**Background**

A rental firm hires out driverless transport robots to warehouses: low, flat-decked carriers that take stacked totes along aisles shared with people. Its units are loaded carelessly, run into racking and kerbs, and are wiped down wet between hires. The maker is a sheet-metal and machining shop. It cannot pay for press dies for body panels, and its deburring tumbler takes only small parts.

**Goals**

- Carry 200 kg as five stacked Euro totes, 600 × 400 mm in plan and about 615 mm high, with their centre halfway up.
- Drive at 2.5 m/s on the level and climb a 1:12 ramp fully laden.
- Cross 6 mm door sills.
- Work an 8-hour shift from a 48 V battery, moving half the time at an average of 1 m/s.
- Stop short of a person ahead at every permitted speed, also on dusty concrete with a friction of 0.4.
- Let a depot fitter change a drive wheel or the battery within 15 minutes, with the deck in place.
- Let one person push a dead robot out of an aisle.

**Constraints**

- It turns on the spot in an aisle 1.1 m wide.
- The deck is no higher than 340 mm, so that totes can be lifted on by hand.
- Mass without load is at most 90 kg, for the delivery van's tail lift.
- It backs onto the firm's existing charging docks. Their tongue needs a mouth 84 × 12 mm on the centreline, 59 mm above the floor, with two contacts centred 42 mm apart.
- Use is indoors, with dust and wet cleaning.
- ISO 3691-4 applies, with detection of people ahead to performance level d.
- The volume is 200 robots a year, at a build cost of no more than 12,000 dollars each.

## Design

**What the load and the ramp ask**

I allow 70 kg for the robot, but adding up the pieces brings it close to 80, so I calculate with 280 kg laden, or 2,747 N. A 1:12 ramp takes 228 N, and rolling at 1.5% another 41 N, so 269 N in all.

On 160 mm wheels, 2.5 m/s is 300 rpm. A 3,000 rpm servo through 10:1 gives that. At 1.27 N m and 90% efficiency each wheel gets 11.4 N m, so the pair pushes with 2 × 11.4 / 0.08 = 285 N rated and 570 N at peak. The ramp is within the rating by only 6%, on an assumed rolling resistance.

The aisle sets the plan. A body 775 × 560 mm sweeps a circle of about 915 mm and still has a deck larger than the totes. Two driven wheels at mid-length let it turn on the spot, with casters at the corners.

**Grip at both weights**

Six wheels fixed to one frame would leave a driven wheel hanging in a floor's dips. Sprung drive wheels are the usual cure, but a spring keeps its force when the load goes. I want over 900 N on the tyres when laden, and the empty robot weighs only 785 N: such springs would lift it off its casters.

So each drive wheel shares a rocker with a front caster. The rear casters are bolted to the frame. The pivot is 115 mm ahead of the axle, and the load's middle is 155 mm behind the pivot. With the robot's own weight taken as centred over the axle and all in the frame (the rockers in fact add a little), the tyres carry about 36% of the laden weight with the casters at their swivel axes and about 34%, or 930 N, with them trailing. The ramp then needs a friction near 0.3.

At the foot of a 1:12 ramp the drive wheels must sink 11 mm below the line of the casters. A swing of 4.5 degrees gives 14.5 mm, between rubber pads.

The frame can tip forward about the pivots, so the load's place matters. Its centre is about 490 mm above them, and the payload alone holds the rear down to 9.81 × 155 / 490 = 3.1 m/s². Peak motor torque, helped by the gearbox's losses, brakes at 2.5 at most. That asks for 2.5 × 490 / 9.81 = 125 mm, so a stack set 30 mm too far forward uses up the margin, and one set back takes load off the tyres. A low stop in front would allow both. So four folded angles, 40 mm high and welded to the deck, fence in the lowest tote's corners with 2 mm of play. A crosswise stack fits between the ends of their sides, with its middle in the same place, but only friction holds it sideways: that use needs side stops, or a cornering limit worked out first. A gas spring on each rocker's tail, 1 mm clear of the pan on a flat floor, resists a push on the empty nose with 2 × 57 N × 0.263 m = 30 N m.

**Drive and pivot**

There are 81 mm between the battery bay's wall and the rocker. The motor with brake and encoder is 126 mm long, so a straight gearmotor is out. A bought right-angle reducer is 62 mm deep and fits. The motor points rearward and up at 35 degrees; lying level, its end would be 6 mm from the rear bulkhead.

The rockers are 20 mm aluminium 6061, milled, a third of steel's weight at that thickness. Both faces are alike, so one piece serves either side. The C45 axle runs in two 6004 bearings that reach into the dished wheel, so the tread's middle is only 3 mm outside the outer bearing's.

Both rockers swing on one ground 25 mm shaft. Separate stub shafts would each need lining up after welding; one tube through both bay walls has its bush seats reamed in line instead. Each rocker puts about 900 N on the shaft, 46 mm from the middle of the tube's bush. That is 41 N m, or 27 MPa.

**A frame full of openings**

The frame is 304 stainless, mostly 3 mm, laser cut, folded, tabbed and TIG welded. Painted mild steel is cheaper, but chipped paint and wet cleaning would rust it. At 200 a year this needs no special dies, and the laser cuts most fixing holes. The covers are 1.2 mm stainless with powder coat, in separate panels so that a dented one is replaced alone. Deck, pan and covers are too large for the tumbler, so their edges are broken by brush.

Pan and sills are open beside the drive wheels, so a wheel slides off sideways. The 4 mm deck, on eight M5 screws, closes the frame against twist. The price is that nobody may load the robot with its deck off.

Only small pieces get moulds: the pockets that shelter stop buttons and switches, and the polyurethane tyres. The tail lamp's bezel is printed in nylon.

**Seeing and stopping**

The safety scanner is among the dearest bought parts, so the cost aim allows one, in the nose, looking out 170 mm above the floor through a slot round the front. The front bulkhead is a beam on a column in the scanner's blind quarter, so no frame crosses the view. A depth camera and ultrasonic sensors help navigation but are not safety devices.

With a friction of 0.4 the tyres hold 0.4 × 930 = 372 N, which slows 280 kg at 1.33 m/s². From 2.5 m/s, with 0.15 s of response, that is 2.7 m. Down 1:20 it is about 4.3 m. The field reaches 5 m, less 0.16 m for nose and tolerance. Down 1:12 the stop would pass 6 m, so sites with ramps steeper than 1:20 get a top speed of 1.5 m/s.

**Power and cables**

A 48 V, 20 Ah pack lies low in the centre on a drawer. The 24 V circuits draw 70 W, about 77 W at the battery. Rolling at 1 m/s takes some 55 W, half the time. Eight hours use about 840 Wh of 960.

Power leads and most signal leads pass separate grommets in the bulkheads and are tied to fingers on the electronics tray. Each motor has three cables with slack for the rocker's swing: two are clipped beside the drive and one is held in a gland. The rear cover's two cords are coiled, so it can be drawn back before they are unplugged. A small standby battery lifts both brakes while a button is held, so a dead robot rolls.

**Building and servicing**

The frame is welded with a spare deck screwed on as its fixture. Bumpers follow, then both rockers, built up on the bench, come in from the sides and the shaft is pushed through. Drive wheels, casters, power plate, scanner and electronics come next, then the battery drawer, covers and deck.

A drive wheel comes off after its cover's seven screws and one end screw. The battery comes out after the rear cover's six screws, its plugs and two drawer screws.

**Against the brief**

- Speed: met, 2.5 m/s at the motors' rated 3,000 rpm, but missed at sites with ramps steeper than 1:20, where the relay holds it under 1.5 m/s. That miss stays open: it takes a scanner with a longer field or a safety-rated way to tell a ramp, unless the rental firm agrees to the lower speed, which it has yet to be asked.
- Payload: to be tested on the first frame, with kerb blows on its rear casters. The fence rises 40 mm, to the 340 allowed for lifting; whether that keeps stacks from being set down on top of it has to be tried out. One that stands there too far forward could tip the frame in a hard stop, and one too far back takes load off the tyres and lengthens the stop on dusty floors. If the fence doesn't prevent it, the robot needs a sensor that keeps it from driving while a tote stands on top of the fence.
- Ramp: not shown yet, 269 N against 285 N rated, with an assumed rolling resistance. That has to be measured; above about 2% the ramp needs stronger motors.
- Sills: to be tested. The rear casters ask about 956 N × 0.54 = 516 N on 6 mm, under the 570 N peak, but on dusty floors the tyres may slip without a run-up. At a friction of 0.4 they hold only 372 N, so the robot has still to be programmed to take sills with a run-up, at a speed still to be found by test.
- Shift: to be tested; 840 of 960 Wh on paper.
- Stopping: to be tested, first at 1.5 m/s down 1:12, where the same sum gives 2.8 m. On paper each field up to 1.5 m/s covers the stop down 1:12 plus 0.16 m for nose and tolerance: at 1.5 m/s that is 2.96 m, in a field of 3 m, and at 1 m/s 1.55 m, in one of 1.6 m. Margins so thin don't settle it, so these fields must be set anew from measured stops. At 2 m/s it would be 4.86 m of the scanner's 5, too close for an estimated tyre load. A speed limit on the ramp alone would rely on the map and an inertial sensor and would not be safety-rated, so at sites with ramps steeper than 1:20 the safety relay trips above 1.5 m/s everywhere, which gives up 2.5 m/s on the level there. Ramps are also marked as slow zones of 1 m/s: at the foot of 1:12 the scan meets the floor 170 × 12 = 2,040 mm ahead, and a longer field would stop the robot there.
- ISO 3691-4: to be assessed. The encoders and the scanner are bought to level d. No safety field covers the rear; backing and turning on the spot are held to 0.3 m/s. If the assessor refuses that, the rear needs a scanner or a pressure-sensitive bumper.
- Fifteen-minute changes and pushing by hand: to be tested.
- Aisle: met, 915 mm of 1,100.
- Deck: met, 300 mm of the 340 allowed, and 340 over the fence.
- Mass: just under 80 kg by addition, to be weighed.
- Dock: met, with the mouth 84 × 12 mm on the centreline, 59 mm up, and the contacts 2 × 21 = 42 mm apart.
- Wet cleaning: to be tested, by cloth only. The scanner's slot and the floor are open, so a hose would reach the electronics. Dust gets in there too, and the bare control board needs a protective coating.
- Cost: not costed; the parts and work must be priced at 200 a year against the 12,000 dollars. One scanner, bought reducers and die-free sheet metal serve it.

No robot goes out on hire before its fields are set and the relay's speed limit suits the ramps of the site; the run-up's speed can come with the sill tests.

design.py (build123d, millimetres) builds the pieces and their assembly, and ends with product, the parts list, where each made piece names the folder of its shop programs. Its other words: bodies: what moves as one, the first standing still; joins: how the copies of a body hold; joints: a tree, each at 0 in the pose drawn; stops: copies that meet at the end of a range; couples: gears, screws, belts and cables; followers: pushed along until they touch; rolls: how it runs on the floor; cables: drawn only; order: each copy with the way it comes from, and how far; show: about six seconds of the product at work; along: threaded on before the wire is fixed; carries: the load of its use; yearly: how many are made in a year; spec: the ratings, loads, sizes and flows of such a product; drives: what moves each axis; tools: tool points with their payload. Part 1 of 4:

FILE: design.py
"""Low-profile warehouse transport robot for 200 kg: a welded stainless frame on two rockers and two rear casters.

Each rocker shares its load between a drive wheel and a front caster, so the tyres' grip grows with the payload.
A preloaded gas spring under each rocker's tail holds the nose up.
x points to the right, y the way it drives, z up. The rear, with tail lamp and buttons, is at -y.
"""

import math

from build123d import *


# ---- Body
LENGTH, WIDTH, HEIGHT = 775, 560, 300
BOW_R, BOW_ANGLE, CORNER_R = 1750, 6, 15  # each end is an arc between two tangent flats
DECK_T = 4
DECK_Z = HEIGHT - DECK_T
COVER_T, COVER_LOW, COVER_TOP = 1.2, 35, 295
COVER_X = WIDTH / 2 - COVER_T  # inner face of the covers
SEAM_Y, SEAM_GAP, COVER_LIP = 192, 1, 16
EDGE_BREAK = 0.3  # on the cut edges that a hand meets
NOTCH_TOP_W, NOTCH_LOW_W, NOTCH_Z = 208, 150, 270  # for the tail lamp
LENS_W, LENS_H, LENS_T, LENS_Z = 110, 19, 3, 283
BUTTON_X, BUTTON_Z, BUTTON_HOLE = 215, 262, 22.3  # standard 22 mm panel hole
MOUTH_W, MOUTH_H, MOUTH_R, MOUTH_Z = 84, 12, 4, 59  # for the dock's tongue
BUMPER_H, BUMPER_SLANT, BUMPER_EDGE = 18, 16, 2
BUMPER_X, BUMPER_Y = 112, 205  # where its two legs end
BUMPER_IN_X, BUMPER_IN_Y, BUMPER_SINK_D, BUMPER_SINK = 243, 345, 10, 6
BUMPER_BOLTS = [(146, 363), (252, 345), (262, 228)]
GUARD_T, GUARD_BOLTS = 8, [(146, 366), (252, 345), (262, 218)]  # thin under the nose, to clear a 1:12 ramp
SCAN_Z, SCAN_SLOT_H, SCAN_SLOT_Y = 170, 24, 46  # the scanner's slot runs round the nose and back along both flanks
SLOT_LOW, SLOT_TOP = SCAN_Z - SCAN_SLOT_H / 2, SCAN_Z + SCAN_SLOT_H / 2
SONAR_X, SONAR_Y, SONAR_Z, SONAR_D = 215, 285, 263, 18  # M18 x 1 barrels, two in the nose and one in each rear flank
SOCKET_Y, SOCKET_Z = 305, 160  # for the hand charger, in the left rear flank
RIB_T, RIB_W, RIB_Y, RIB_Z = 2, 360, 355, 264  # keeps the rear bow
FRONT_RIB_X, FRONT_RIB_Y, FRONT_RIB_Z, FRONT_RIB_R = 260, 345, 210, 40  # its inner edge
CAMERA, CAMERA_Y, CAMERA_BOLTS, CAMERA_WINDOW = (90, 25, 25), 372.5, [(-22, 0), (22, 0)], (84, 19)  # on the front rib, for what lies under the scan
JUNCTION, JUNCTION_Y, JUNCTION_BOLTS, JUNCTION_NECK, HARNESS_PLUG = (80, 22, 20), 367, [(-30, -5), (30, -5)], 10, (16, 42)  # under the rear rib
UNIT_TAP = 8  # depth of the M4 holes in camera and junction box
POCKET_W, POCKET_H, POCKET_R, POCKET_DEEP, POCKET_Z = 180, 72, 10, 32, 249  # a stop head latches before a palm meets the cover
POCKET_WALL, POCKET_DRAFT, POCKET_BOSS, POCKET_PITCH, POCKET_BOLTS = 3, 2, 8, 65, (204, 48)
POCKET_FILLET = POCKET_WALL / 2  # in its inside corners
BEZEL_Y, BEZEL_WALL, BEZEL_BOLT_X, BEZEL_BOLT_Y = 372, 2, 85, 378
LIGHT_W, LIGHT_H, LIGHT_BOLT_X, LIGHT_PLUG_X = 136, 22, 63, 40  # lamp board

# ---- Frame
PAN_T, PAN_Z, PAN_INSET, SILL_H, SILL_Y = 3, COVER_LOW, COVER_T + 1.5, 30, 352
FLOOR_Z = PAN_Z + PAN_T
FRAME_T, TAB_L, TAB_H, TAB_PLAY = 2, 30, 2.5, 0.3
BULKHEAD_T, BULKHEAD_Y, BULKHEAD_LIP, BULKHEAD_WING = 3, 216, 30, 44
BULKHEAD_FACE = BULKHEAD_Y + BULKHEAD_T  # toward the casters
TUNNEL_X, TUNNEL_Z, ARCH_W, ARCH_Z, LEG_TAB_L, LEG_TAB_XS = 96, 230, 132, 105, 12, (105, 258)  # the rear bulkhead lets battery and casters through
COLUMN_X, COLUMN_TAB_X, COLUMN_WINDOW, BEAM_Z = 105, 60, (130, 90), SLOT_TOP + 2  # the front one is a beam on a column, which stands in the scanner's blind quarter
WALL_T, WALL_X, WALL_TOP, WALL_LIP, WALL_TAB_Y, WALL_WINDOW = 3, 100, 200, 26, 140, (130, 110)
GUSSET_BASE, GUSSET_TIP, GUSSET_Z = 50, 18, 287  # each end of a bay wall runs up its bulkhead, to brace the deck fore and aft
CROSS_Y, CROSS_H, CROSS_TAB_X = 92, 25, 200  # a web across the pan, ahead of the wheels
WELL_X, WELL_Y = 118, 86  # open through the sill, so that a wheel slides off sideways
SEAT_T, SEAT_W, SEAT_L, SEAT_TAB, SEAT_ROOT = 5, 110, 90, 40, 164  # a rear seat's root reaches from the bay wall to the wing
POST, POST_WALL, POST_R, WEB_H = 25, 2, 3, 150
DECK_RIB_X, DECK_RIB_W, DECK_RIB_H, DECK_RIB_L = 170, 40, 20, 420
DECK_BOLT_X, COLUMN_BOLT_X, DECK_BOLT_Y = 215, 72, 233
COVER_BOLT_EDGE, END_BOLT_Y, LOWER_BOLT_ZS, UPPER_BOLT_ZS = 11, 330, (85, 150), (198, 278)
SILL_BOLT_Y, SILL_BOLT_Z, SHELF_BOLT_Y, SHELF_BOLT_Z = 110, 56, 75, SLOT_LOW - 17
GROMMET_HOLE, GROMMET_BORE, GROMMET_OD, GROMMET_LIP, GROMMET_L = 22.2, 17.5, 24.2, 1.6, 10  # standard 7/8 inch snap bushing
WAY_XS, SIDE_WAY_X, WAY_Z = {-1: (-75, -25, 25, 75), 1: (-25, 25, 75)}, 220, 263  # cable ways through the rear and the front bulkhead
SPEED_WAY_X, COVER_WAY_X, GLAND_HOLE, GLAND_CABLE = 205, 232, 12.3, 5.5  # M12 glands grip the three cables that move
GLAND_XS = (SPEED_WAY_X, -SPEED_WAY_X, COVER_WAY_X)
WAY_LOW, WAY_HIGH = WAY_Z - 3, WAY_Z + 3  # two layers of cables pass each

# ---- Casters
CASTER_X, CASTER_Y, CASTER_H, CASTER_ROOM, CASTER_SWAY = 180, 270, 128, 83, 8  # a front one sways fore and aft with its rocker
CASTER_D, CASTER_TREAD, CASTER_GAP, CASTER_TRAIL = 100, 20, 4, 28
CASTER_PLATE, CASTER_BOLTS, CASTER_T = (100, 85), (80, 60), 3
POST_L = DECK_Z - CASTER_H - 2 * SEAT_T

# ---- Drive module, drawn for the right side
WHEEL_D, WHEEL_W, WHEEL_X, TREAD, CROWN = 160, 50, 235, 6, 0.5
RIM_GROOVE_W, RIM_GROOVE_DEEP, RIM_GROOVE_Z = 5, 2, 12  # with a knurl between them, they key the tyre
AXLE_Z = WHEEL_D / 2
HUB_X, HUB_D = WHEEL_X - WHEEL_W / 2, WHEEL_D - 2 * TREAD
DISH_D, DISH_DEEP, BOSS_D, HUB_L, HUB_HOLE, HUB_PCD = 132, 34, 40, 59, 25, 88
AXLE_D, AXLE_TAIL_D, AXLE_TAIL_X, COLLAR_D, COLLAR_L = 20, 14, 150, 26, 6
JOURNAL_D, RUN_OUT_D, RUN_OUT_L = AXLE_D + 0.01, 19.5, 2  # ground to k5, with a run-out for the wheel
WHEEL_KEY, WHEEL_KEY_L, WHEEL_KEY_SUNK, WHEEL_KEY_RISE, WHEEL_KEY_X = 6, 20, 3.5, 2.8, 256  # DIN 6885
TAIL_KEY, TAIL_KEY_L, TAIL_KEY_SUNK, TAIL_KEY_RISE, TAIL_KEY_X = 5, 25, 3, 2.3, 167  # DIN 6885
KEY_GRIP = 0.03  # keyways in the shaft are P9
WASHER_D, WASHER_T = 30, 3
BEARING_D, BEARING_W, BEARING_XS = 42, 12, (199, 226)  # 6004
BEARING_GAP = BEARING_XS[1] - BEARING_XS[0] - BEARING_W
WHEEL_GAP = HUB_X + DISH_DEEP - BEARING_XS[1] - BEARING_W
AXLE_END_X = HUB_X + HUB_L - 0.5  # short of the hub's face, so that the end screw clamps the stack
RING_GROOVE, RING_T, RING_SLOT = 44.5, 1.75, 1.85  # DIN 472 42
PILOT_D, FLANGE_PCD, MOTOR_SQ = 50, 70, 60  # standard 60 mm servo flange
HOUSING_SPIGOT, HOUSING_FLANGE_D, HOUSING_FLANGE_T, HOUSING_D, HOUSING_LIP, HOUSING_LIP_D = 11, 82, 8, 54, 3, 37
MOTOR_X, MOTOR_TILT = -32, 35  # the motor's axis lies behind the reducer's output face, and rises to the rear
MOTOR_Y, BRAKE_Y, ENCODER_Y, MOTOR_END_Y, MOTOR_FLANGE_T, REDUCER_TAP = 84, 162, 188, 210, 7, 13.5
PLANET_RATIO, BEVEL_RATIO = 5, 2

# ---- Rockers
# The two tyres bear 36 to 40% of the laden weight. The swing lets them sink 15 below the line of the casters; the foot of a 1:12 ramp asks 11.
PIVOT_Y, PIVOT_Z, SWING = 115, 120, 4.5
CARRIER_X, CARRIER_T, CARRIER_KEEL, CARRIER_KEEL_W, CARRIER_BACK, CARRIER_NOSE, CARRIER_R = 184, 20, 43, 44, 32, 22, 10
CARRIER_STEP_Y, CARRIER_NOSE_Y = 158, 224  # the nose carries the caster's seat from below, so that nothing stands on it under the scanner's slot
ROCKER_SEAT_T, ROCKER_SEAT_W, ROCKER_TONGUE_W, ROCKER_TONGUE_Y, ROCKER_BOLT_YS = 8, 104, 36, 165, (178, 212)
SHAFT_D, SHAFT_PLAY, END_FLOAT, PIVOT_WASHER_D = 25, 0.04, 0.3, 36  # ground to f7
SHIM = (SHAFT_D, 35, 1)  # DIN 988; chosen from 0.5 to 1.5 thick to give each rocker its end float
BUSH_D, BUSH_L, BUSH_FLANGE, BUSH_WALL = 28, 21.5, 35, 1.5
PIVOT_FLANGE_D, PIVOT_FLANGE_T, PIVOT_PCD, PIVOT_HUB_D, PIVOT_HUB_L = 70, 8, 56, 40, 56
TUBE_D, TUBE_BORE, PIVOT_LOCK_X, PIVOT_LOCK_L = 35, 26, 142, 8  # one tube through both bay walls; its two bush seats are reamed to H7 in line after welding
TUBE_END_X = CARRIER_X - PIVOT_FLANGE_T - 2 * BUSH_WALL - END_FLOAT / 2
SHAFT_END_X = CARRIER_X + PIVOT_HUB_L + BUSH_WALL + END_FLOAT / 2 + SHIM[2]
STOP_Y, STOP_L, STOP_T, TAIL_L = -110, 30, 5, 66
BRACKET_T, BRACKET_R, BRACKET_W, BRACKET_TOP, BRACKET_FOOT, BRACKET_BOLT_XS = 6, 9, 44, 122, 48, (234, 254)
DOUBLER_T, DOUBLER_W, DOUBLER_L, DOUBLER_R, DOUBLER_X = 6, 40, 178, 5, 92  # under the pan at each stop, from the bay wall to the sill
# The gas springs stand just clear of the pan on a flat floor, so they take nothing from the tyres there. They meet a dip of the nose with 30 N m.
ARM_T, ARM_HEAD_D, ARM_END_Y, ARM_BOLT_YS, ARM_TAP, ARM_DRILL = 8, 30, -70, (-120, -80), 14, 18
PLUNGER_D, PLUNGER_PITCH, PLUNGER_L, PLUNGER_ROD, PLUNGER_OUT, PLUNGER_STROKE = 16, 1.5, 60, 6, 27, 25
PLUNGER_Y, PLUNGER_GAP = -148, 1
TAIL_Z = BRACKET_TOP - BRACKET_T - STOP_T - ARM_T  # top of the tail when the arm lies on its pad

# ---- Battery and electrics
BATTERY, BATTERY_Y, BATTERY_PLUG_L, HANDLE_Z = (140, 310, 145), -70, 35, 126
BATTERY_PLUGS = {"charger": (-48, 160), "data": (-22, 160), "output": (20, 160), "dock": (0, 92)}  # on its rear face: x, and height over the floor
STRAP_W, STRAP_Y, STRAP_END_X, STRAP_BOLT_X, BATTERY_LIP = 40, 90, 90, 82.5, 18
TONGUE_W, TONGUE_REACH, DRAWER_BOLTS = 80, 8, [(-26, -305), (26, -305)]  # the tray is a drawer: its tongue goes under the cross web, two screws hold its tail
PAD_L, PAD_W, PAD_R, PAD_T, PAD_SQUEEZE = 120, 36, 3, 6, 2
BATTERY_Z = FLOOR_Z + FRAME_T
STRAP_Z = BATTERY_Z + BATTERY[2] + PAD_T - PAD_SQUEEZE
BLOCK_W, BLOCK_Y, BLOCK_DEEP, BLOCK_H, BLOCK_BOLT_X, MOUTH_DEEP = 120, 352, 31, 30, 51, 18
CONTACT, CONTACT_X, CONTACT_PITCH = (30, 10, 8), 21, 16
TERMINAL_L, TERMINAL_FLATS, TERMINAL_HOLE = 20, 8, 9.8  # a brass post leads from each contact through the block
LUG_T, LUG_L, LUG_BARREL, FLAT_WASHER, SPRING_WASHER = 1, 15, 5.6, (5.3, 10, 1), (5.1, 9.2, 1.2)  # DIN 46234 5-6, ISO 7089 and DIN 127
STAND_W, STAND_L, STAND_Y, STAND_FOOT, STAND_BOLTS, DRIVER_HOLE = 128, 100, 316, 28, (160, 48), 12
# The scanner's plate is clamped between nuts on three studs: one flat of a front nut tilts it 0.1 degree, and their travel gives 2 each way.
LEVEL_T, LEVEL_GAP, LEVEL_EDGE, LEVEL_STUDS, LEVEL_NUT_H = 3, 11, 10, [(52, 24), (-52, 24), (0, -50)], 4.7
SCANNER_Y, SCANNER_SQ, SCANNER_PLANE, SCANNER_BOLTS, SCANNER_PLUG = 328, 80, 67, 56, (18, -56, 24)
SCANNER_Z = SCAN_Z - SCANNER_PLANE
STAND_Z = SCANNER_Z - LEVEL_T - LEVEL_GAP
TRAY_T, TRAY_W, TRAY_L, TRAY_LIP, TRAY_BOLT_X, TRAY_BOLT_Y, TRAY_WINGS = 2, 196, 420, 14, 86, 150, (408, -65, 126)
TRAY_Z = WALL_TOP + TRAY_T
SHELF_Z, SHELF_RISE, SHELF_DROP, SHELF_BLIND, SHELF_HOLE_Y = SLOT_LOW - 2 * TRAY_T, 23, 22, SCANNER_Y - 4, 238  # its walls stand just behind the 270 degree field
SHELF_BACK_W, SHELF_BACK_BOLTS = 184, [(x, SHELF_Z + 13) for x in (-70, 70)]
FINGER_W, FINGER_L, FINGER_Z, NECK_W, NECK_L, NECK_Y = 18, 20, WAY_LOW - 2.5, 8, 5, 197  # the harness is tied to these, inside each grommet
TIE_W, TIE_HEAD, HARNESS_D, LEAD_D, BAND_T = 3.6, (6.4, 6.2, 4.6), 15, 10, 1.2
CLIP_X, CLIP_Z, CLIP_W, CLIP_HOLE, CLIP_REACH, CLIP_SHUT, CLIP_POST_FLATS, CLIP_WASHER = 190, 15, 10, 4.4, 8, 2.6, 7, (4.3, 9, 0.8)  # 30 behind the plugs
CLIPPED = {"motor": (-20, 8), "encoder": (25, 5)}  # place along the drive's side, and diameter of the cable
LOOP_X = {"motor": 238, "encoder": 227}  # how far out their loops stand, which leaves slack for the rocker's whole swing
FOOT_T = 3  # mounting ears of the bought units
DRIVE_AT, DRIVE_BOLTS = (104, 0), [(-28, -53), (28, 53)]
DRIVE_PLUGS = {"plus": (-28, -34, 38), "minus": (-20, -34, 38), "resistor": (-4, -34, 38), "control": (12, -34, 38), "safety": (28, -34, 38),
               **{name: (50, y, CLIP_Z + BAND_T + d / 2) for name, (y, d) in CLIPPED.items()}}
COMPUTER_AT, COMPUTER_BOLTS = (0, 130), [(x, y) for x in (-71, 71) for y in (-35, 35)]
COMPUTER_PLUGS = {"left antenna": -50, "right antenna": -35, "ethernet": -11, "supply": 28, "link": 43, "camera": 58}
COMPUTER_PLUG_Y, COMPUTER_PLUG_Z = -69, 20
RESISTOR_AT, RESISTOR_BOLTS, RESISTOR_PLUG = (152, 100), [(-43, 0), (43, 0)], (-11, 0, 20)
STANDBY_AT, STANDBY_BOLTS, STANDBY_PLUG = (-152, 100), [(-43, 0), (43, 0)], (26, 0, 40)
BOARD_AT, BOARD_W, BOARD_L, BOARD_T, BOARD_BOLTS, STANDOFF_L = (0, -110), 140, 100, 1.6, (128, 88), 10
BOARD_PLUGS = {"supply": (-48, -42), "standby": (-31, -42), "battery": (-12, -42), "safety": (44, -42),
               "remote": (-62, -15), "left stop": (-62, 15), "rear cover": (62, -12), "release": (62, 15), "right stop": (29, 42),
               "left drive": (-47, 42), "computer supply": (-30, 42), "computer link": (-15, 42), "left sonar": (0, 42), "right sonar": (15, 42), "right drive": (47, 42)}
PLUG_H = 7
PLATE_W, PLATE_H, PLATE_Z, PLATE_BOLTS, PLATE_BAND = 328, 140, 208, (236, 124), (-10, 42)  # an H that straddles the battery's way out
CONVERTER_AT, CONVERTER_BOLTS = (-130, 0), [(0, -48), (0, 48)]
CONVERTER_PLUGS = {"plus": (-10, 30, 36), "minus": (10, 30, 36), "out": (10, -30, 36), "remote": (-10, -30, 36)}
FUSE_AT, FUSE_BOLTS, FUSE_PLUGS = (-1, 7), [(-26, 0), (26, 0)], {"in": (-13, -2, 26), "out": (13, -2, 26), "tap": (0, 9, 26)}
BUSBAR_AT, BUSBAR_BOLTS = (-64, 7), [(-26, 0), (26, 0)]
BUSBAR_PLUGS = {"converter": (-15, 0, 20), "battery": (-5, 0, 20), "right": (5, 0, 20), "left": (15, 0, 20)}
CONTACTOR_AT, CONTACTOR_BOLTS = (65, 14), [(-25, 0), (25, 0)]
CONTACTOR_PLUGS = {"in": (-9, 0, 58), "right": (6.5, 0, 58), "left": (11.5, 0, 58), "coil": (0, 26, 18)}
RELAY_AT, RAIL_BOLTS, RELAY, RAIL_H = (130, -6), [(-18, 0), (18, 0)], (67.5, 100, 120), 7.5

# ---- Load
TOTE_W, TOTE_L, TOTE_H, TOTE_PITCH, TOTES, TOTE_Y = 400, 600, 130, 120, 5, -40
TOTE_RIB_XS, TOTE_RIB_YS, TOTE_INSET, TOTE_WALL = (112, 158), (0, 106, 212, 258), 12, 2
TOTE_FOOT_W, TOTE_FOOT_L = (size - 2 * (TOTE_INSET + TOTE_WALL + 1) for size in (TOTE_W, TOTE_L))
FENCE_T, FENCE_H, FENCE_END, FENCE_R, FENCE_PLAY = 3, 40, 50, 5, 2  # keeps the stack's middle 155 behind the rockers' pivot

# ---- Fasteners, by thread
CLEAR = {3: 3.4, 4: 4.5, 5: 5.5, 6: 6.6, 8: 9}
WIDE = {4: 5.5, 5: 6.5}  # holes that meet the welded frame
SLOT = {5: 7.5}  # length of holes that meet across bends
PITCH = {4: 0.7, 5: 0.8, 6: 1, 8: 1.25}
CAP_HEAD = {3: (5.5, 2.5), 4: (7, 3), 5: (8.5, 4), 6: (10, 5), 8: (13, 6)}  # head diameter, key
CLINCH = {4: (5.4, 7.9, 2), 5: (6.4, 8.7, 2), 6: (8.7, 11, 4)}  # shank, body, height
END_TAP, END_DRILL_D, END_DRILL = 18, 6.8, 22  # M8 in a shaft's end: thread depth, tap drill and its depth
SINK_D, STANDOFF_D, INSERT_D, INSERT_L, PILOT_HOLE = 11.2, 4.2, 5, 6, 2.2

ON = (Align.CENTER, Align.CENTER, Align.MIN)
UNDER = (Align.CENTER, Align.CENTER, Align.MAX)
BOTH = (-1, 1)
UP, DOWN = (0, 0, 1), (0, 0, -1)


def facing(point, way):
    """A place at point whose z axis points the given way."""
    return Plane(point, z_dir=way).location


def quarters(*points):
    """Each point in all four quarters of the plan."""
    return [(i * x, j * y) for j in BOTH for i in BOTH for x, y in points]


def abreast(*points):
    """Each point on the right and on the left."""
    return [(i * x, y) for i in (1, -1) for x, y in points]


def grid(across, along):
    return quarters((across / 2, along / 2))


def bolted(at, bolts):
    return [(at[0] + x, at[1] + y) for x, y in bolts]


def bow(x, inset=0):
    """y of the front face at x, on one of its flats."""
    angle, radius = math.radians(BOW_ANGLE), BOW_R - inset
    return LENGTH / 2 - BOW_R + radius * math.cos(angle) - (abs(x) - radius * math.sin(angle)) * math.tan(angle)


def on_bow(x, z):
    """A place on a flat of the front face, looking out."""
    angle = math.copysign(math.radians(BOW_ANGLE), x)
    return Plane((x, bow(x), z), x_dir=UP, z_dir=(math.sin(angle), math.cos(angle), 0)).location


def plan(inset=0):
    """The body's outline seen from above."""
    side, tangent = WIDTH / 2 - inset, (BOW_R - inset) * math.sin(math.radians(BOW_ANGLE))
    with BuildSketch() as outline:
        with BuildLine():
            for end in BOTH:
                Line((-side, end * bow(side, inset)), (-tangent, end * bow(tangent, inset)))
                ThreePointArc((-tangent, end * bow(tangent, inset)), (0, end * (LENGTH / 2 - inset)), (tangent, end * bow(tangent, inset)))
                Line((tangent, end * bow(tangent, inset)), (side, end * bow(side, inset)))
                Line((end * side, -bow(side, inset)), (end * side, bow(side, inset)))
        make_face()
        fillet([v for v in outline.vertices() if abs(v.X) > side - 1], CORNER_R - inset)
    return outline.sketch


def folded(t, *middle, radius=None):
    """Section of a sheet along its middle line, bent square with an inner radius of one thickness unless another is given."""
    points, radius = [Vector(p) for p in middle], radius or t
    normals = [Vector(UP).cross(b - a).normalized() for a, b in zip(points, points[1:])]
    shifts = [normals[0], *(a + b for a, b in zip(normals, normals[1:])), normals[-1]]
    with BuildSketch() as section:
        Polygon(*[p - s * t / 2 for p, s in zip(points, shifts)], *[p + s * t / 2 for p, s in zip(points, shifts)][::-1], align=None)
        for point, shift, before, after in zip(points[1:], shifts[1:], normals, normals[1:]):
            inward = shift * before.cross(after).Z * t / 2
            fillet(section.vertices().sort_by_distance(point + inward)[0], radius)
            fillet(section.vertices().sort_by_distance(point - inward)[0], radius + t)
    return section.sketch


def cut_edges(sheet, t):
    """The edges of a sheet's outline and openings, on both its faces. Holes for screws and clinch nuts stay square."""
    normals = {}
    for face in sheet.faces():
        for edge in face.edges():
            if edge.length > (math.pi * CLEAR[8] if edge.is_closed else 1.05 * t):
                normals.setdefault(edge, []).append(face.normal_at(edge @ 0.5))
    return [edge for edge, pair in normals.items() if pair[0].dot(pair[-1]) < 0.5]


def turned(*profile):
    """Half section (radius, z) of a round piece."""
    with BuildSketch(Plane.XZ) as section:
        Polygon(*profile, align=None)
    return section.sketch


def tube_profile(bore, outside, length, edge=0.3):
    a, b = bore / 2, outside / 2
    return [(a + edge, 0), (b - edge, 0), (b, edge), (b, length - edge), (b - edge, length), (a + edge, length), (a, length - edge), (a, edge)]


# ================================================================ Frame
# The covers' screws on one flank, as (y, z)
SEAM_IN, SEAM_OUT = SEAM_Y - COVER_BOLT_EDGE, SEAM_Y + COVER_BOLT_EDGE
SIDE_COVER_BOLTS = [(s * SEAM_IN, z) for s in BOTH for z in UPPER_BOLT_ZS]
UPPER_COVER_BOLTS = [(SEAM_OUT, z) for z in UPPER_BOLT_ZS]
LOWER_COVER_BOLTS = [(y, z) for y in (SEAM_OUT, END_BOLT_Y) for z in (SILL_BOLT_Z, SHELF_BOLT_Z)]
REAR_COVER_BOLTS = [(-SEAM_OUT, LOWER_BOLT_ZS[0]), (-SEAM_OUT, UPPER_BOLT_ZS[1]), (-END_BOLT_Y, SILL_BOLT_Z)]
WHEEL_COVER_BOLTS = ([(-SEAM_IN, z) for z in LOWER_BOLT_ZS] + [(y, SILL_BOLT_Z) for y in (-SILL_BOLT_Y, SILL_BOLT_Y, SEAM_IN)]
                     + [(y, SHELF_BOLT_Z) for y in (SHELF_BOLT_Y, SEAM_IN)])
COVER_BOLTS = SIDE_COVER_BOLTS + UPPER_COVER_BOLTS + LOWER_COVER_BOLTS + REAR_COVER_BOLTS + WHEEL_COVER_BOLTS
SILL_NUTS, SHELF_NUTS = ([(y, z) for y, z in COVER_BOLTS if z == level] for level in (SILL_BOLT_Z, SHELF_BOLT_Z))
WING_NUTS = [bolt for bolt in COVER_BOLTS if bolt not in SILL_NUTS + SHELF_NUTS]

REAR_BUMPER_BOLTS = abreast(*[(x, -y) for x, y in BUMPER_BOLTS])
BRACKET_BOLTS = abreast(*[(x, STOP_Y) for x in BRACKET_BOLT_XS])
PLATE_UNIT_BOLTS = bolted(CONVERTER_AT, CONVERTER_BOLTS) + bolted(FUSE_AT, FUSE_BOLTS) + bolted(BUSBAR_AT, BUSBAR_BOLTS) + bolted(CONTACTOR_AT, CONTACTOR_BOLTS)
PLATE_UNIT_NUTS = PLATE_UNIT_BOLTS + bolted(RELAY_AT, RAIL_BOLTS)
PIVOT_HOLES = [place.position for place in PolarLocations(PIVOT_PCD / 2, 4, 45)]


def floor_outline(inset, side):
    """The plan of a sheet whose sides are folded beyond x = side; its corners are cut back past the ends of the folds."""
    with BuildSketch() as outline:
        add(plan(inset))
        Polygon((side, -SILL_Y), (side, SILL_Y), (side - 40, SILL_Y + 40), (40 - side, SILL_Y + 40),
                (-side, SILL_Y), (-side, -SILL_Y), (40 - side, -SILL_Y - 40), (side - 40, -SILL_Y - 40), align=None, mode=Mode.INTERSECT)
    return outline.sketch


def make_base_pan(edge_break=EDGE_BREAK):
    with BuildPart() as pan:
        extrude(floor_outline(PAN_INSET, COVER_X - 4 * PAN_T), amount=PAN_T, dir=UP)
        x = COVER_X - PAN_T / 2
        extrude(Plane.XZ * folded(PAN_T, (-x, SILL_H), (-x, PAN_T / 2), (x, PAN_T / 2), (x, SILL_H)), amount=SILL_Y, both=True)
        with BuildSketch():
            with Locations(*abreast((WELL_X + WIDTH / 2, 0))):
                RectangleRounded(WIDTH, 2 * WELL_Y, 15)
        extrude(amount=SILL_H, mode=Mode.SUBTRACT)
        with BuildSketch():
            with Locations(*abreast((CASTER_X, -CASTER_Y))):
                Circle(CASTER_ROOM)
            with Locations(*abreast((CASTER_X, CASTER_Y))):
                SlotCenterToCenter(2 * CASTER_SWAY, 2 * CASTER_ROOM, rotation=90)
            with Locations((0, BATTERY_Y)):
                RectangleRounded(BATTERY[0] - 30, BATTERY[1] - 50, 15)
            with Locations(*abreast((COLUMN_TAB_X, BULKHEAD_Y + BULKHEAD_T / 2), (CROSS_TAB_X, CROSS_Y + PAN_T / 2))):
                Rectangle(TAB_L + TAB_PLAY, BULKHEAD_T + TAB_PLAY)
            with Locations(*abreast(*[(x, -BULKHEAD_Y - BULKHEAD_T / 2) for x in LEG_TAB_XS])):
                Rectangle(LEG_TAB_L + TAB_PLAY, BULKHEAD_T + TAB_PLAY)
            with Locations(*quarters((WALL_X + WALL_T / 2, WALL_TAB_Y))):
                Rectangle(WALL_T + TAB_PLAY, TAB_L + TAB_PLAY)
            with Locations(*BRACKET_BOLTS):
                Circle(CLEAR[6] / 2)
            with Locations(*DRAWER_BOLTS):
                Circle(CLINCH[6][0] / 2)
            with Locations(*REAR_BUMPER_BOLTS, *bolted((0, STAND_Y), grid(*STAND_BOLTS))):
                Circle(CLINCH[5][0] / 2)
            with Locations(*abreast(*GUARD_BOLTS)):
                Circle(CLEAR[5] / 2)
            with Locations(*bolted((0, SCANNER_Y), grid(SCANNER_BOLTS, SCANNER_BOLTS))):  # for the driver of the scanner's screws
                Circle(DRIVER_HOLE / 2)
        extrude(amount=PAN_T, mode=Mode.SUBTRACT)
        with BuildSketch(Plane.YZ):
            with Locations(*[(y, z - PAN_Z) for y, z in SILL_NUTS]):
                Circle(CLINCH[4][0] / 2)
        extrude(amount=WIDTH, both=True, mode=Mode.SUBTRACT)
        if edge_break:
            chamfer(cut_edges(pan, PAN_T), edge_break)
    return pan.part


def make_cross_web():
    with BuildPart() as web:
        with BuildSketch():
            Rectangle(2 * (COVER_X - 2 * PAN_T - 1), CROSS_H, align=(Align.CENTER, Align.MIN))
            with GridLocations(2 * CROSS_TAB_X, 0, 2, 1):
                Rectangle(TAB_L, TAB_H, align=(Align.CENTER, Align.MAX))
            with Locations(*abreast((WALL_X + WALL_T / 2, CROSS_H))):  # halved with the bay walls
                Rectangle(WALL_T + TAB_PLAY, CROSS_H, mode=Mode.SUBTRACT)
            Rectangle(TONGUE_W + 2, 2 * (FRAME_T + TAB_PLAY), mode=Mode.SUBTRACT)
        extrude(amount=PAN_T)
    return web.part


def bulkhead_blank(end, wing_z, deck_bolt_xs):
    """What both bulkheads share: the deck's lip, the covers' wings from wing_z up, and the cable ways. end is 1 at the front and -1 at the rear."""
    t, top, wing_x = BULKHEAD_T, DECK_Z - FLOOR_Z, COVER_X - BULKHEAD_T / 2
    with BuildPart() as blank:
        extrude(Plane.YZ * folded(t, (t / 2, 0), (t / 2, top - t / 2), (BULKHEAD_LIP, top - t / 2)), amount=COVER_X - 2 * PAN_T - 1, both=True)
        wings = folded(t, (-wing_x, -BULKHEAD_WING), (-wing_x, t / 2), (wing_x, t / 2), (wing_x, -BULKHEAD_WING))
        extrude(Plane.XY.offset(wing_z - FLOOR_Z) * wings, amount=DECK_Z - 3 * t - wing_z, dir=UP)
        with BuildSketch(Plane.XZ):
            with Locations(*[(x, WAY_Z - FLOOR_Z) for x in WAY_XS[end]]):
                Circle(GROMMET_HOLE / 2)
        extrude(amount=-t, mode=Mode.SUBTRACT)
        with BuildSketch(Plane.YZ):
            with Locations(*[(end * y - BULKHEAD_Y, z - FLOOR_Z) for y, z in WING_NUTS if end * y > 0]):
                Circle(CLINCH[4][0] / 2)
        extrude(amount=WIDTH, both=True, mode=Mode.SUBTRACT)
        with Locations(*[(s * x, DECK_BOLT_Y - BULKHEAD_Y, top) for s in BOTH for x in deck_bolt_xs]):
            Hole(CLINCH[5][0] / 2, t)
    return blank.part


def make_bulkhead():  # the rear one
    t = BULKHEAD_T
    with BuildPart() as bulkhead:
        add(bulkhead_blank(-1, PAN_Z + SILL_H, [DECK_BOLT_X]))  # its wings are welded on the sills
        with BuildSketch(Plane.XZ):
            RectangleRounded(2 * TUNNEL_X, 2 * (TUNNEL_Z - FLOOR_Z), 10)
            with GridLocations(2 * CASTER_X, 0, 2, 1):
                RectangleRounded(ARCH_W, 2 * (ARCH_Z - FLOOR_Z), 10)
            with Locations((0, -FLOOR_Z)):
                with Locations((0, PLATE_Z)):
                    with GridLocations(*PLATE_BOLTS, 2, 2):
                        Circle(CLINCH[5][0] / 2)
                    with Locations(*[(-x, z) for x, z in PLATE_UNIT_NUTS if abs(x) > TUNNEL_X]):  # room for the power plate's nuts
                        Circle(CLINCH[4][1] / 2 + 1.5)
                with Locations(*abreast((SIDE_WAY_X, 192))):
                    SlotOverall(96, 50, rotation=90)
                with Locations(*[(-x, WAY_Z) for x in GLAND_XS]):
                    Circle(GLAND_HOLE / 2)
                with Locations(*abreast((CASTER_X, CASTER_H + SEAT_T / 2))):
                    Rectangle(SEAT_TAB + TAB_PLAY, SEAT_T + TAB_PLAY)
        extrude(amount=-t, mode=Mode.SUBTRACT)
        with Locations(*abreast(*[(x, t / 2) for x in LEG_TAB_XS])):
            Box(LEG_TAB_L, t, TAB_H, align=UNDER)
    return bulkhead.part


def make_front_bulkhead():
    t = BULKHEAD_T
    with BuildPart() as bulkhead:
        add(bulkhead_blank(1, BEAM_Z, [DECK_BOLT_X, COLUMN_BOLT_X]))
        with BuildSketch(Plane.XZ):
            with Locations(*abreast((COLUMN_X + WIDTH / 2, 0))):
                RectangleRounded(WIDTH, 2 * (BEAM_Z - FLOOR_Z), 8)
            with Locations((0, (SHELF_Z - FLOOR_Z) / 2 + 4)):
                RectangleRounded(*COLUMN_WINDOW, 15)
            with Locations(*[(x, z - FLOOR_Z) for x, z in SHELF_BACK_BOLTS]):
                Circle(CLINCH[5][0] / 2)
        extrude(amount=-t, mode=Mode.SUBTRACT)
        with Locations(*abreast((COLUMN_TAB_X, t / 2))):
            Box(TAB_L, t, TAB_H, align=UNDER)
    return bulkhead.part


def make_bay_wall():  # both ends are alike, so that one piece serves either side
    t, top, crown, relief = WALL_T, WALL_TOP - FLOOR_Z, GUSSET_Z - FLOOR_Z, BULKHEAD_Y - GUSSET_BASE
    neck = top - 3 * t
    with BuildPart() as wall:
        with BuildSketch(Plane.YZ) as outline:
            Polygon((0, 0), (BULKHEAD_Y, 0), (BULKHEAD_Y, crown), (BULKHEAD_Y - GUSSET_TIP, crown), (relief, top), (relief, neck), (0, neck), align=None)
            fillet(outline.vertices().sort_by_distance((relief, neck))[0], t)
            mirror(about=Plane.YZ)
        extrude(amount=t)
        extrude(Plane.XZ * folded(t, (t / 2, neck), (t / 2, top - t / 2), (t - WALL_LIP, top - t / 2)), amount=relief - 5, both=True)
        with Locations(*[(t / 2, s * WALL_TAB_Y, 0) for s in BOTH]):
            Box(t, TAB_L, TAB_H, align=UNDER)
        with BuildSketch(Plane.YZ):
            with Locations((0, top / 2)):
                RectangleRounded(*WALL_WINDOW, 15)
            with Locations(*abreast((PIVOT_Y, PIVOT_Z - FLOOR_Z))):
                Circle((TUBE_D + TAB_PLAY) / 2)
            with Locations(*abreast((CROSS_Y + PAN_T / 2, 0))):
                Rectangle(PAN_T + TAB_PLAY, CROSS_H)
        extrude(amount=t, mode=Mode.SUBTRACT)
        with Locations(*[(TRAY_BOLT_X - WALL_X, s * TRAY_BOLT_Y, top) for s in BOTH]):
            Hole(CLINCH[5][0] / 2, t)
        with Locations(*[(DRIVE_AT[0] + DRIVE_BOLTS[0][0] - WALL_X, s * DRIVE_BOLTS[0][1], top) for s in BOTH]):  # room for the tray's nuts
            Hole(CLINCH[4][1] / 2 + 2.5, t)
    return wall.part


def make_caster_seat():
    root = BULKHEAD_FACE - CASTER_Y
    with BuildPart() as seat:
        with BuildSketch() as outline:
            Polygon((-SEAT_ROOT / 2, root), (SEAT_ROOT / 2, root), (SEAT_W / 2, SEAT_L / 2), (-SEAT_W / 2, SEAT_L / 2), align=None)
            with Locations((0, root)):
                Rectangle(SEAT_TAB, BULKHEAD_T, align=(Align.CENTER, Align.MAX))
            fillet(outline.vertices().group_by(Axis.Y)[-1], 12)
            with GridLocations(*CASTER_BOLTS, 2, 2):
                Circle(CLEAR[8] / 2, mode=Mode.SUBTRACT)
            Circle(4, mode=Mode.SUBTRACT)  # vents the post
        extrude(amount=SEAT_T)
    return seat.part


def make_deck_post():
    with BuildPart() as post:
        with BuildSketch():
            RectangleRounded(POST, POST, POST_R)
            RectangleRounded(POST - 2 * POST_WALL, POST - 2 * POST_WALL, POST_R - POST_WALL, mode=Mode.SUBTRACT)
        extrude(amount=POST_L)
    return post.part


def make_post_web():
    with BuildPart() as web:  # stands on the caster seat, between bulkhead and post
        with BuildSketch():
            Rectangle(CASTER_Y - POST / 2 - BULKHEAD_FACE, WEB_H)
            with GridLocations(0, 35, 1, 4):
                Circle(8, mode=Mode.SUBTRACT)
        extrude(amount=FRAME_T / 2, both=True)
    return web.part


def make_post_cap():
    with BuildPart() as cap:
        with BuildSketch():
            RectangleRounded(POST, POST, POST_R)
        extrude(amount=SEAT_T)
        Hole(5 / 2)  # M5
    return cap.part


LIP_BOLTS = quarters((DECK_BOLT_X, DECK_BOLT_Y)) + abreast((COLUMN_BOLT_X, DECK_BOLT_Y))
DECK_BOLTS = LIP_BOLTS + abreast((CASTER_X, -CASTER_Y))


def make_deck(edge_break=EDGE_BREAK):
    with BuildPart() as deck:
        extrude(plan(), amount=DECK_T)
        with Locations(*[(x, y, DECK_T) for x, y in DECK_BOLTS]):
            CounterSinkHole(CLEAR[5] / 2, SINK_D / 2, counter_sink_angle=90)
        if edge_break:
            chamfer(cut_edges(deck, DECK_T), edge_break)
    return deck.part


def make_fence_corner(edge_break=EDGE_BREAK):  # drawn about the stack's middle, and turned over for two of the corners
    t = FENCE_T
    x, y = TOTE_W / 2 + FENCE_PLAY + t / 2, TOTE_L / 2 + FENCE_PLAY + t / 2
    with BuildPart() as corner:  # its side ends where a crosswise stack begins
        extrude(folded(t, (x - FENCE_END, y), (x, y), (x, TOTE_W / 2 + FENCE_PLAY)), amount=FENCE_H, dir=UP)
        fillet([edge for edge in corner.edges() if edge.length < 1.05 * t], FENCE_R)
        if edge_break:
            chamfer(cut_edges(corner, t), edge_break)
    return corner.part


def make_deck_rib():
    x, t = (DECK_RIB_W - FRAME_T) / 2, FRAME_T
    with BuildPart() as rib:
        extrude(Plane.XZ * folded(t, (-x, -DECK_RIB_H), (-x, -t / 2), (x, -t / 2), (x, -DECK_RIB_H)), amount=DECK_RIB_L / 2, both=True)
    return rib.part


# ================================================================ Covers
def end_cover_section():
    with BuildSketch() as section:
        add(plan())
        add(plan(COVER_T), mode=Mode.SUBTRACT)
        split(bisect_by=Plane.ZX.offset(SEAM_Y + SEAM_GAP / 2))
    return section.sketch


def notch(play=0):
    """The tail lamp's trapezoid, across x and above the floor."""
    top, low = NOTCH_TOP_W / 2 - 2 * play, NOTCH_LOW_W / 2 - play
    with BuildSketch() as outline:
        Polygon((-low, NOTCH_Z + play), (low, NOTCH_Z + play), (top, COVER_TOP), (-top, COVER_TOP), align=None)
    return outline.sketch


def make_rear_cover(edge_break=EDGE_BREAK):
    with BuildPart() as cover:
        extrude(Plane.XY.offset(COVER_LOW) * end_cover_section(), amount=COVER_TOP - COVER_LOW, dir=UP)
        with BuildSketch(Plane.XZ):
            add(notch())
            with Locations((0, MOUTH_Z)):
                RectangleRounded(MOUTH_W, MOUTH_H, MOUTH_R)
        extrude(amount=-LENGTH, mode=Mode.SUBTRACT)
        with Locations(*[on_bow(s * BUTTON_X, BUTTON_Z) for s in BOTH]):
            Hole(BUTTON_HOLE / 2, 2 * COVER_T)
        with Locations(facing((WIDTH / 2, SOCKET_Y, SOCKET_Z), (1, 0, 0))):
            Hole(BUTTON_HOLE / 2, 2 * COVER_T)
        with BuildSketch(Plane.YZ):
            with Locations(*[(-y, z) for y, z in REAR_COVER_BOLTS]):
                Circle(WIDE[4] / 2)
            with Locations((SONAR_Y, SONAR_Z)):
                Circle(SONAR_D / 2 + 0.15)
        extrude(amount=WIDTH, both=True, mode=Mode.SUBTRACT)
        if edge_break:
            chamfer(cut_edges(cover, COVER_T), edge_break)
    return cover.part


def make_upper_front_cover(edge_break=EDGE_BREAK):
    with BuildPart() as cover:
        extrude(Plane.XY.offset(SLOT_TOP) * end_cover_section(), amount=COVER_TOP - SLOT_TOP, dir=UP)
        with Locations(*[on_bow(s * SONAR_X, SONAR_Z) for s in BOTH]):
            Hole(SONAR_D / 2 + 0.15, 2 * COVER_T)
        with BuildSketch(Plane.XZ):
            with Locations((0, FRONT_RIB_Z + RIB_T + CAMERA[2] / 2)):
                RectangleRounded(*CAMERA_WINDOW, 4)
        extrude(amount=-LENGTH, mode=Mode.SUBTRACT)
        with BuildSketch(Plane.YZ):
            with Locations(*UPPER_COVER_BOLTS):
                Circle(WIDE[4] / 2)
        extrude(amount=WIDTH, both=True, mode=Mode.SUBTRACT)
        if edge_break:
            chamfer(cut_edges(cover, COVER_T), edge_break)
    return cover.part


def make_lower_front_cover(edge_break=EDGE_BREAK):  # the pan backs its lower edge and the scanner shelf its upper one
    with BuildPart() as cover:
        extrude(Plane.XY.offset(COVER_LOW) * end_cover_section(), amount=SLOT_LOW - COVER_LOW, dir=UP)
        with BuildSketch(Plane.YZ):
            with Locations(*LOWER_COVER_BOLTS):
                Circle(WIDE[4] / 2)
        extrude(amount=WIDTH, both=True, mode=Mode.SUBTRACT)
        if edge_break:
            chamfer(cut_edges(cover, COVER_T), edge_break)
    return cover.part


FLANK_Y, FLANK_LIP_Y = SEAM_Y - SEAM_GAP / 2, BULKHEAD_Y - BULKHEAD_WING - 2  # the lips stop short of the bulkheads' wings


def make_side_cover(edge_break=EDGE_BREAK):
    t = COVER_T
    low, top = SLOT_TOP + t / 2, COVER_TOP - t / 2
    with BuildPart() as cover:
        extrude(Plane.XZ * folded(t, (t - COVER_LIP, low), (t / 2, low), (t / 2, top), (t - COVER_LIP, top)), amount=FLANK_Y, both=True)
        with Locations(*[(0, s * SEAM_Y, z) for s in BOTH for z in (SLOT_TOP, COVER_TOP)]):
            Box(2 * COVER_LIP, 2 * (SEAM_Y - FLANK_LIP_Y), 6 * t, mode=Mode.SUBTRACT)
        with BuildSketch(Plane.YZ):
            with Locations((0, POCKET_Z)):
                RectangleRounded(POCKET_W, POCKET_H, POCKET_R)
                with GridLocations(*POCKET_BOLTS, 2, 2):
                    Circle(CLEAR[4] / 2)
            with Locations(*SIDE_COVER_BOLTS):
                Circle(WIDE[4] / 2)
        extrude(amount=t, mode=Mode.SUBTRACT)
        if edge_break:
            chamfer(cut_edges(cover, t), edge_break)
    return cover.part


def make_wheel_cover_right(edge_break=EDGE_BREAK):
    t, top, sill = COVER_T, SLOT_TOP - SEAM_GAP, WELL_Y - 2
    lip = folded(t, (t / 2, -4 * t), (t / 2, -t / 2), (t - COVER_LIP, -t / 2))
    with BuildPart() as cover:
        with BuildSketch(Plane.YZ):
            Polygon((-FLANK_Y, COVER_LOW), (FLANK_Y, COVER_LOW), (FLANK_Y, SLOT_LOW), (SCAN_SLOT_Y, SLOT_LOW), (SCAN_SLOT_Y, top - 3 * t), (-FLANK_Y, top - 3 * t), align=None)
            with Locations((0, COVER_LOW)):  # the lower lip's place, with a relief at each end
                Rectangle(2 * sill, 6 * t, mode=Mode.SUBTRACT)
                with GridLocations(2 * sill, 0, 2, 1):
                    SlotOverall(8 * t, 2 * t, rotation=90, mode=Mode.SUBTRACT)
            with Locations(*WHEEL_COVER_BOLTS):
                Circle(WIDE[4] / 2, mode=Mode.SUBTRACT)
        extrude(amount=t)
        extrude(Plane((0, SCAN_SLOT_Y, top), x_dir=(1, 0, 0), z_dir=(0, -1, 0)) * lip, amount=SCAN_SLOT_Y + FLANK_LIP_Y, dir=(0, -1, 0))
        extrude(Plane((0, 0, COVER_LOW), x_dir=(1, 0, 0), z_dir=(0, 1, 0)) * lip, amount=sill - t, both=True)
        if edge_break:
            chamfer(cut_edges(cover, t), edge_break)
    return cover.part

def make_wheel_cover_left(edge_break=EDGE_BREAK):
    with BuildPart() as cover:
        add(mirror(make_wheel_cover_right(edge_break), about=Plane.YZ, mode=Mode.PRIVATE))
    return cover.part


def make_front_rib():  # runs from flank to flank and ends on the front bulkhead
    with BuildPart() as rib:
        with BuildSketch():
            add(plan(COVER_T))
            split(bisect_by=Plane.ZX.offset(BULKHEAD_FACE + 0.5))
            RectangleRounded(2 * FRONT_RIB_X, 2 * FRONT_RIB_Y, FRONT_RIB_R, mode=Mode.SUBTRACT)
            with Locations(*bolted((0, CAMERA_Y), CAMERA_BOLTS)):
                Circle(CLEAR[4] / 2, mode=Mode.SUBTRACT)
        extrude(amount=RIB_T)
    return rib.part


def make_cover_rib():
    with BuildPart() as rib:
        with BuildSketch() as outline:
            add(plan(COVER_T))
            with Locations((0, RIB_Y)):
                Rectangle(RIB_W, LENGTH, align=(Align.CENTER, Align.MIN), mode=Mode.INTERSECT)
            fillet(outline.vertices().group_by(Axis.Y)[0], 10)
            with Locations(*[(s * BEZEL_BOLT_X, BEZEL_BOLT_Y) for s in BOTH]):
                Circle(CLEAR[3] / 2, mode=Mode.SUBTRACT)
            with Locations(*bolted((0, JUNCTION_Y), JUNCTION_BOLTS)):
                Circle(CLEAR[4] / 2, mode=Mode.SUBTRACT)
        extrude(amount=RIB_T)
    return rib.part


def bumper_outline(sway=0):
    """Plan of a corner's bumper or guard, about the axis of its caster."""
    with BuildSketch() as outline:
        add(plan().moved(Pos(-CASTER_X, -CASTER_Y)))
        with Locations((-CASTER_X, -CASTER_Y)):
            Polygon((BUMPER_X, BUMPER_IN_Y), (CASTER_X, BUMPER_IN_Y), (BUMPER_IN_X, CASTER_Y), (BUMPER_IN_X, BUMPER_Y),
                    (WIDTH, BUMPER_Y), (WIDTH, LENGTH), (BUMPER_X, LENGTH), align=None, mode=Mode.INTERSECT)
        if sway:
            SlotCenterToCenter(2 * sway, 2 * CASTER_ROOM + 2, rotation=90, mode=Mode.SUBTRACT)
        else:
            Circle(CASTER_ROOM + 1, mode=Mode.SUBTRACT)
    return outline.sketch


def make_bumper_right():
    end_x, end_y, land = BUMPER_X - CASTER_X, BUMPER_Y - CASTER_Y, BUMPER_H - BUMPER_SLANT
    with BuildPart() as bumper:
        extrude(bumper_outline(), amount=BUMPER_H, dir=DOWN)
        with BuildPart(mode=Mode.INTERSECT) as skin:  # the lower outer edge is chamfered
            extrude(plan().moved(Pos(-CASTER_X, -CASTER_Y)), amount=BUMPER_H, dir=DOWN)
            chamfer(skin.edges().group_by(Axis.Z)[0], BUMPER_EDGE)
        for side, end in ((Plane.XZ, end_x), (Plane.YZ, end_y)):  # both ends slant at 45 degrees
            with BuildSketch(side):
                Polygon((end, -land), (end, -BUMPER_H), (end + BUMPER_SLANT, -BUMPER_H), align=None)
            extrude(amount=WIDTH, both=True, mode=Mode.SUBTRACT)
        with Locations(*[facing((x - CASTER_X, y - CASTER_Y, -BUMPER_H), DOWN) for x, y in BUMPER_BOLTS]):
            CounterBoreHole(CLEAR[5] / 2, BUMPER_SINK_D / 2, BUMPER_SINK)
    return bumper.part


def make_bumper_left():
    with BuildPart() as bumper:
        add(mirror(make_bumper_right(), about=Plane.YZ, mode=Mode.PRIVATE))
    return bumper.part


def make_nose_guard():  # turned over for the left side
    with BuildPart() as guard:
        extrude(bumper_outline(CASTER_SWAY), amount=GUARD_T, dir=UP)
        with Locations(*bolted((-CASTER_X, -CASTER_Y), GUARD_BOLTS)):
            Hole(5 / 2)  # M5
    return guard.part


LENS_Y = LENGTH / 2 - 1 - LENS_T  # back of the flat lens, flush with the bow at its ends


def make_tail_bezel():
    low = RIB_Z + RIB_T
    with BuildPart() as bezel:
        extrude(Plane.XZ.offset(-BEZEL_Y) * notch(0.3), amount=LENGTH / 2 - BEZEL_Y, dir=(0, 1, 0))
        extrude(plan(), amount=HEIGHT, mode=Mode.INTERSECT)
        with BuildSketch(Plane.XY.offset(low)):  # the body behind the cover
            add(plan(COVER_T + 0.2))
            with Locations((0, BEZEL_Y)):
                Rectangle(NOTCH_TOP_W + 4, LENGTH, align=(Align.CENTER, Align.MIN), mode=Mode.INTERSECT)
        extrude(amount=COVER_TOP - low)
        with BuildSketch(Plane.XZ.offset(-LENS_Y)):
            with Locations((0, LENS_Z)):
                RectangleRounded(LENS_W + 0.3, LENS_H + 0.3, 3)
        extrude(amount=-2 * LENS_T, mode=Mode.SUBTRACT)
        with BuildSketch(Plane.XZ.offset(-LENS_Y)):  # light well
            with Locations((0, LENS_Z)):
                RectangleRounded(LENS_W - 4, LENS_H - 4, 2)
        extrude(amount=LENS_Y - BEZEL_Y, mode=Mode.SUBTRACT)
        with BuildPart(mode=Mode.SUBTRACT):  # cored from behind, beside and under the well
            with BuildSketch(Plane.XZ.offset(-BEZEL_Y)):
                with Locations((0, COVER_TOP - BEZEL_WALL)):
                    Rectangle(NOTCH_TOP_W, 16, align=(Align.CENTER, Align.MAX))
                    Rectangle(LIGHT_W, 16, align=(Align.CENTER, Align.MAX), mode=Mode.SUBTRACT)
                with Locations((0, low + BEZEL_WALL)):
                    Rectangle(2 * BEZEL_BOLT_X - 10, 4, align=(Align.CENTER, Align.MIN))
            extrude(amount=BEZEL_Y - LENGTH / 2)
            extrude(plan(COVER_T + BEZEL_WALL), amount=HEIGHT, mode=Mode.INTERSECT)
        with Locations(*[facing((s * LIGHT_BOLT_X, BEZEL_Y, LENS_Z), (0, -1, 0)) for s in BOTH], *[facing((s * BEZEL_BOLT_X, BEZEL_BOLT_Y, low), DOWN) for s in BOTH]):
            Hole(PILOT_HOLE / 2, 10)
    return bezel.part


def make_tail_lens():
    with BuildPart() as lens:
        with BuildSketch():
            RectangleRounded(LENS_W, LENS_H, 3)
        extrude(amount=LENS_T)
    return lens.part


def make_light_board():
    with BuildPart() as board:
        Box(LIGHT_W, LIGHT_H, BOARD_T, align=ON)
        with GridLocations(2 * LIGHT_BOLT_X, 0, 2, 1):
            Hole(1.6)
    return board.part


POCKET_HOLES = [(-POCKET_PITCH, 12.3), (0, BUTTON_HOLE), (POCKET_PITCH, BUTTON_HOLE)]  # the antenna's M12 stud, stop button, main switch or brake release


def pocket_outline(grown=0):
    with BuildSketch() as outline:
        RectangleRounded(POCKET_W + 2 * grown, POCKET_H + 2 * grown, POCKET_R + grown)
    return outline.sketch


def make_switch_pocket():
    with BuildPart() as pocket:
        extrude(pocket_outline(POCKET_WALL), amount=POCKET_DEEP + POCKET_WALL, dir=DOWN, taper=POCKET_DRAFT)
        fillet(pocket.edges().group_by(Axis.Z)[0], POCKET_FILLET + POCKET_WALL)
        with BuildSketch():
            RectangleRounded(POCKET_BOLTS[0] + 16, POCKET_H + 4 * POCKET_WALL, 6)
        extrude(amount=-POCKET_WALL)
        with GridLocations(*POCKET_BOLTS, 2, 2):  # bosses for the inserts
            Cone(INSERT_D, INSERT_D + 0.3, POCKET_BOSS, align=UNDER)
        flange_back = pocket.faces().filter_by(Plane.XY).sort_by(Axis.Z)[-2]
        fillet([edge for root in flange_back.inner_wires() for edge in root.edges()], POCKET_FILLET)  # where wall and bosses leave the flange
        extrude(pocket_outline(), amount=POCKET_DEEP, dir=DOWN, taper=POCKET_DRAFT, mode=Mode.SUBTRACT)  # its mouth stays square, to back the cover's cut edge
        fillet(pocket.edges().filter_by_position(Axis.Z, -POCKET_DEEP - 0.01, -POCKET_DEEP + 0.01), POCKET_FILLET)
        with GridLocations(*POCKET_BOLTS, 2, 2):
            Hole(INSERT_D / 2)
        for x, d in POCKET_HOLES:
            with Locations((x, 0)):
                Hole(d / 2)
    return pocket.part


# ================================================================ Rockers
def swung(y, z, angle):
    """Where a point of the rocker lies at rest, if it comes to (y, z) at that angle of swing."""
    point = Vector(y - PIVOT_Y, z - PIVOT_Z).rotate(Axis.Z, -angle)
    return PIVOT_Y + point.X, PIVOT_Z + point.Y


CARRIER_PIVOT = Vector(PIVOT_Y, PIVOT_Z - AXLE_Z)
CARRIER_HOLES = [place.position for place in PolarLocations(FLANGE_PCD / 2, 4, 45 - MOTOR_TILT)]
CARRIER_SEAT_HOLES = [(y, CASTER_H - AXLE_Z, CARRIER_T / 2) for y in ROCKER_BOLT_YS]
CARRIER_ARM_HOLES = [Vector(*swung(y, TAIL_Z, -SWING), CARRIER_T / 2) - (0, AXLE_Z, 0) for y in ARM_BOLT_YS]
TAIL_UP = Vector(0, 1).rotate(Axis.Z, SWING)
ROCKER_SEAT_HOLES = [(CARRIER_X + CARRIER_T / 2 - CASTER_X, y - CASTER_Y) for y in ROCKER_BOLT_YS]


def carrier_outline():
    """The rocker's side about the axle, x ahead and y up. Its tail, and the arm on it, each land flat on a pad."""
    keel, nose, tail, lower, bolts = CARRIER_KEEL_W / 2, CARRIER_NOSE_Y, STOP_Y - STOP_L / 2 - 5, FLOOR_Z + STOP_T, PIVOT_PCD / 2
    with BuildSketch() as plate:
        with Locations((0, -AXLE_Z)):
            Polygon(swung(tail, lower, SWING), swung(tail + TAIL_L, lower, SWING), (-keel, AXLE_Z - CARRIER_KEEL), (keel, AXLE_Z - CARRIER_KEEL),
                    (PIVOT_Y + bolts, PIVOT_Z - bolts), (nose, CASTER_H - CARRIER_NOSE), (nose, CASTER_H), (CARRIER_STEP_Y, CASTER_H),
                    (PIVOT_Y + bolts, PIVOT_Z + bolts), (PIVOT_Y - bolts, PIVOT_Z + CARRIER_BACK), (-keel, AXLE_Z + CARRIER_KEEL),
                    swung(tail + TAIL_L, TAIL_Z, -SWING), swung(tail - 5, TAIL_Z, -SWING), align=None)
        fillet([v for v in plate.vertices() if tail + 20 < v.X < nose - 1], CARRIER_R)
        fillet([v for v in plate.vertices() if not tail + 20 < v.X < nose - 1], 3)
    return plate.sketch


def make_wheel_carrier():
    with BuildPart() as carrier:  # both faces are alike, so that one piece serves either side
        extrude(carrier_outline(), amount=CARRIER_T, dir=UP)
        chamfer(carrier.faces().filter_by(Plane.XY).edges(), EDGE_BREAK)
        for centre, bore in ((Vector(), PILOT_D), (CARRIER_PIVOT, PIVOT_HUB_D)):
            with Locations(facing(centre, DOWN), centre + (0, 0, CARRIER_T)):
                CounterSinkHole(bore / 2, bore / 2 + 0.5, counter_sink_angle=90)
        with Locations(*CARRIER_HOLES):
            Hole(CLEAR[5] / 2)
        with Locations(*[CARRIER_PIVOT + hole for hole in PIVOT_HOLES]):
            Hole(6 / 2)  # M6
        with Locations(*[facing(hole, (0, 1, 0)) for hole in CARRIER_SEAT_HOLES]):
            Hole(8 / 2)  # M8
        with Locations(*[facing(hole, TAIL_UP) for hole in CARRIER_ARM_HOLES]):
            CounterBoreHole((5 - PITCH[5]) / 2, 5 / 2, ARM_TAP, ARM_DRILL)  # M5
    return carrier.part


def make_rocker_seat():  # turned over for the left side
    side, end, tip, x, tongue = ROCKER_SEAT_W / 2, CASTER_PLATE[1] / 2, ROCKER_TONGUE_Y - CASTER_Y, ROCKER_SEAT_HOLES[0][0], ROCKER_TONGUE_W / 2
    with BuildPart() as seat:
        with BuildSketch() as outline:
            Polygon((x - tongue, tip), (x + tongue, tip), (side, -end), (side, end), (-side, end), (-side, -end), align=None)
            fillet(outline.vertices(), 8)
            with Locations(*ROCKER_SEAT_HOLES):
                Circle(CLEAR[8] / 2, mode=Mode.SUBTRACT)
        extrude(amount=ROCKER_SEAT_T)
        with GridLocations(*CASTER_BOLTS, 2, 2):
            Hole(8 / 2)  # M8
    return seat.part


def make_spring_arm():  # lies on the rocker's tail and holds the gas spring behind it
    with BuildPart() as arm:
        with BuildSketch() as outline:
            Circle(ARM_HEAD_D / 2)
            Rectangle(CARRIER_T, ARM_END_Y - PLUNGER_Y, align=(Align.CENTER, Align.MIN))
            fillet([v for v in outline.vertices() if v.Y > 1], 4)
        extrude(amount=ARM_T)
        Hole(PLUNGER_D / 2)  # M16 x 1.5
        with Locations(*[(0, y - PLUNGER_Y, ARM_T) for y in ARM_BOLT_YS]):
            CounterSinkHole(CLEAR[5] / 2, SINK_D / 2, counter_sink_angle=90)
    return arm.part


def make_gas_spring():
    with BuildPart() as body:  # threaded all along; the rod leaves it at z = 0
        revolve(turned(*tube_profile(PLUNGER_ROD + 0.1, PLUNGER_D, PLUNGER_L, 0.8)))
        with Locations((0, 0, PLUNGER_L)):
            Cylinder(PLUNGER_ROD, PLUNGER_L - PLUNGER_STROKE - 15, align=UNDER)
        extrude(key_socket(10, PLUNGER_L), amount=-6, mode=Mode.SUBTRACT)
    return body.part


def make_gas_spring_rod():
    r = PLUNGER_ROD / 2
    with BuildPart() as rod:
        with Locations((0, 0, r - PLUNGER_OUT)):
            Cylinder(r, PLUNGER_OUT - r + 15, align=ON)
            Sphere(r)  # acetal tip
    return rod.part
